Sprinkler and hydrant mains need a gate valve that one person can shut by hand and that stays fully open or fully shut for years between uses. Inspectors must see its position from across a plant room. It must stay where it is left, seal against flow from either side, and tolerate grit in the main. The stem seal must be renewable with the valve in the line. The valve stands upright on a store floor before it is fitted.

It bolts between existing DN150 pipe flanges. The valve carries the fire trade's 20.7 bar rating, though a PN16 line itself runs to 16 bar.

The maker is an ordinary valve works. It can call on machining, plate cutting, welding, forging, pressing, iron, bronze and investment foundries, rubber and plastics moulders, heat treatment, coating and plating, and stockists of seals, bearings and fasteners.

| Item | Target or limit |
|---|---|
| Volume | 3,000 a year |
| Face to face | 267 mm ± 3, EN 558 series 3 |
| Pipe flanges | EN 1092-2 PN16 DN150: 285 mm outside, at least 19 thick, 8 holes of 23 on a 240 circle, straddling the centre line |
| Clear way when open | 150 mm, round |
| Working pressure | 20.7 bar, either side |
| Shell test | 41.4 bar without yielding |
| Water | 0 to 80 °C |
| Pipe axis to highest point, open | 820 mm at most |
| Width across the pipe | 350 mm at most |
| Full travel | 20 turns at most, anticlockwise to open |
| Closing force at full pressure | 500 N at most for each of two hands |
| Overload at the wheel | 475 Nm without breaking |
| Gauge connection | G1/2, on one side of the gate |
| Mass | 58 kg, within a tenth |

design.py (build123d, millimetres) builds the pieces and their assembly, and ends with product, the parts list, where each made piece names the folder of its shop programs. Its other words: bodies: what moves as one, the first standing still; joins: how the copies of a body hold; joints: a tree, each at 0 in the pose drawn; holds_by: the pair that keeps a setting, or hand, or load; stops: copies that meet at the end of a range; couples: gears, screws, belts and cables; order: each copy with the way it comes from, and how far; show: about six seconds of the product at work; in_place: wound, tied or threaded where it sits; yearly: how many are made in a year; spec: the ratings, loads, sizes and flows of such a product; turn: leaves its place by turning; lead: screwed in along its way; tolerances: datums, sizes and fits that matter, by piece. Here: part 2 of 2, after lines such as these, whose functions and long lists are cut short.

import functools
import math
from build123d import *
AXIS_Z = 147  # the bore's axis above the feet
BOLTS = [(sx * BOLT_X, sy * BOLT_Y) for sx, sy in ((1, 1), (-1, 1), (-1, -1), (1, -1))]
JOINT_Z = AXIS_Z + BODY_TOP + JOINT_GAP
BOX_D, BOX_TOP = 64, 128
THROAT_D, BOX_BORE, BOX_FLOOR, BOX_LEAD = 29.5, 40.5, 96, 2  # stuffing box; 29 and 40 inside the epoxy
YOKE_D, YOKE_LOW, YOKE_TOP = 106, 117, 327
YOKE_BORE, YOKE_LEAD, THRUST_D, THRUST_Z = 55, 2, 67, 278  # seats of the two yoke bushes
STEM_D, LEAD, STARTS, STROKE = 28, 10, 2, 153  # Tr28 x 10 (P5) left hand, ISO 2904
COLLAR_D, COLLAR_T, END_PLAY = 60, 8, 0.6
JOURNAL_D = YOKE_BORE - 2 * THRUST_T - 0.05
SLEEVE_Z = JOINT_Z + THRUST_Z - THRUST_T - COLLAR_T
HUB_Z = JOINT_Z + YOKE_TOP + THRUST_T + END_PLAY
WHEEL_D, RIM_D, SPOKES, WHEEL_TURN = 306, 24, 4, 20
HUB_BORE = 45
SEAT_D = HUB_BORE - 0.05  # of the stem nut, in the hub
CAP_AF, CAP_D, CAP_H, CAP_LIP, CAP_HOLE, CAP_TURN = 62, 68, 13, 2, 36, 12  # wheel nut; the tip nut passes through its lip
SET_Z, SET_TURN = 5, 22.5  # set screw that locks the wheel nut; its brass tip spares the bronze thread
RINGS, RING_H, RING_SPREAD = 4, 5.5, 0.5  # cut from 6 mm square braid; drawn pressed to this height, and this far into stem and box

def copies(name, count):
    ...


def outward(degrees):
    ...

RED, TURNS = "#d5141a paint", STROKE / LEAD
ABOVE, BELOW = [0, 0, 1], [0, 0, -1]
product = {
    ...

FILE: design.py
    "bodies": {
        "frame": ["Body-1"],
        "wheel": ["Stem nut-1", "Key-1", "Handwheel-1", "Wheel washer-1", "Wheel nut-1", "Set screw-1", "Set screw tip-1"],
        "gate": ["Stem-1", "Tip nut-1", "Backseat O-ring-1", "Wedge nut-1", "Cross pin-1", "Wedge core-1", "Wedge rubber-1", *copies("Guide shoe", 2)],  # the wedge floats on its nut
    },

    "joins": [
        ["Wedge rubber-1", "Wedge core-1", "overmould"],
        ["Cross pin-1", "Stem-1", "press"],  # the spring pin is drawn closed to its hole
        *[[name, "Wedge rubber-1", "press"] for name in copies("Guide shoe", 2)],
        *[[name, "Bonnet-1", "press"] for name in copies("Yoke bush", 2)],
    ],
    "joints": [
        {"name": "turn", "type": "hinge", "on": "frame", "moves": "wheel", "at": [0, 0, HUB_Z], "axis": ABOVE, "range": [0, 360 * TURNS], "holds_by": ["Packing ring-1", "Stem-1"]},  # under pressure, friction in thread and collar holds most
        {"name": "lift", "type": "slide", "on": "frame", "moves": "gate", "at": [0, 0, JOINT_Z + BOX_FLOOR], "axis": ABOVE, "range": [0, STROKE]},
    ],
    "couples": [{"follows": "lift", "drive": "turn", "ratio": LEAD / 360, "between": ["Stem-1", "Stem nut-1"], "left": True, "starts": STARTS}],
    "stops": [{"joint": "lift", "at": 0, "between": ["Wedge rubber-1", "Body-1"]}, {"joint": "lift", "at": STROKE, "between": ["Wedge nut-1", "Bonnet-1"]}],
    "order": [
        {"put": ["Body-1"]},
        {"put": ["Gasket-1"], "from": ABOVE, "travel": 20},
        {"group": "stem", "steps": [  # the stem is screwed in flush, then backed off until its hole shows in the nut's slot
            {"put": ["Stem-1"]},
            {"put": ["Backseat O-ring-1"], "from": BELOW, "travel": 50},
            {"put": ["Wedge nut-1"], "from": BELOW, "travel": 40},
            {"put": ["Cross pin-1"], "from": [1, 0, 0], "travel": 55},
        ]},
        {"group": "wedge", "steps": [
            {"put": ["Wedge core-1"]},
            {"put": ["Wedge rubber-1"], "from": [1, 0, 0], "travel": 90},  # the rubber is moulded on
            {"put": ["Guide shoe-1"], "from": [0, 1, 0], "travel": 25},
            {"put": ["Guide shoe-2"], "from": [0, -1, 0], "travel": 25},
        ]},
        {"group": "top works", "steps": [
            {"put": ["Bonnet-1"]},
            {"put": ["Yoke bush-1"], "path": [[0, 0, -22], [100, 0, 0]]},
            {"put": ["Yoke bush-2"], "from": ABOVE, "travel": 25},
            {"put": ["Stem nut-1"], "path": [[0, 0, -125], [100, 0, 0]]},
            {"put": ["Gland bush-1"], "path": [[0, 0, 19], [90, 0, 0]]},
            {"put": ["Gland bolt-1"], "from": [1, 0, 0], "travel": 40},
            {"put": ["Gland bolt-2"], "from": [-1, 0, 0], "travel": 40},
            {"put": ["Gland-1"], "path": [[0, 0, 52], [140, 0, 0]]},
            {"put": ["@stem"], "path": [[0, 0, -70], [0, 0, -340]], "lead": -LEAD, "at": [0, 0, 0]},
            *[{"put": [name], "in_place": "wound"} for name in copies("Packing ring", RINGS)],  # laid round the stem under the lifted gland, joints a quarter turn apart
            {"put": copies("Gland washer", 2), "from": ABOVE, "travel": 30},
            {"put": copies("Gland nut", 2), "from": ABOVE, "travel": 28},
            {"put": ["@wedge"], "from": [1, 0, 0], "travel": 80},
        ]},
        {"put": ["@top works"], "from": ABOVE, "travel": 280},
        {"put": copies("Bonnet washer", 4), "from": ABOVE, "travel": 20},
        {"put": copies("Bonnet bolt", 4), "from": ABOVE, "travel": 80},
        *[{"put": [name], "path": [[0, 0, -34], [0, y, 0]]} for name, (_, y) in zip(copies("Bonnet nut", 4), BOLTS)],
        {"put": ["Key-1"], "from": outward(WHEEL_TURN), "travel": 20},
        {"put": ["Handwheel-1"], "from": ABOVE, "travel": 80},
        {"put": ["Wheel washer-1"], "from": ABOVE, "travel": 35},
        {"put": ["Wheel nut-1"], "from": ABOVE, "travel": 30},
        {"put": ["Set screw-1", "Set screw tip-1"], "from": outward(CAP_TURN + SET_TURN), "travel": 15},
        {"put": ["Tip nut-1"], "from": ABOVE, "travel": 15},
        {"put": ["Plug seal-1"], "from": [0, -1, 0], "travel": 20},
        {"put": ["Plug-1"], "from": [0, -1, 0], "travel": 25},
    ],
    "show": [{"move": {"turn": 360 * TURNS}, "seconds": 4, "steady": True}, {"move": {"turn": 0}, "seconds": 3, "steady": True}],
    "tolerances": {
        "Bonnet": {"datums": [[0, 120, 0], [0, 0, YOKE_TOP - 20]], "features": [
            {"at": [0, 0, YOKE_TOP - 20], "d": YOKE_BORE, "size": "H7"}, {"at": [0, 0, BOX_TOP - 10], "d": BOX_BORE, "size": "H11", "position": 0.2},
            {"at": [THRUST_D / 2 - 2, 0, THRUST_Z], "place": 0.1}, {"at": [THRUST_D / 2, 0, YOKE_TOP], "place": 0.1}]},
        "Stem nut": {"datums": [[COLLAR_D / 2 - 2, 0, COLLAR_T], [JOURNAL_D / 2, 0, 30]], "features": [
            {"at": [JOURNAL_D / 2, 0, 30], "size": "h7", "ra": 0.4}, {"at": [-SEAT_D / 2, 0, HUB_Z - SLEEVE_Z + 10], "size": "h8"},
            {"at": [SEAT_D / 2 + 1, 0, HUB_Z - SLEEVE_Z], "place": 0.1}]},
        "Handwheel": {"features": [{"at": [-HUB_BORE / 2, 0, 0], "size": "H8"}]},
    },
    "spec": {
        "size": [WHEEL_D, WHEEL_D, 731],
        "grams": 58000,
        "celsius": [0, 80],
        "mates": [["Body-1", "PCD 240"], ["Body-1", "G1/2"]],
        "flows": [{"of": "water", "bar": 20.7, "in": [-128, 0, AXIS_Z], "out": [128, 0, AXIS_Z], "open": {"turn": 360 * TURNS}, "shut": {"turn": 0}, "bore": 150}],
        "work": [{"drive": "turn", "by": "arm", "out": "lift", "travel": STROKE, "newtons": 20000}],  # at 20.7 bar: seat friction 11 kN, the lips 6, packing and stem 3
        "loads": [{"in": "Body-1", "bar": 20.7}, {"in": "Bonnet-1", "bar": 20.7}, {"joint": "turn", "newton_metres": 125}],
    },
}
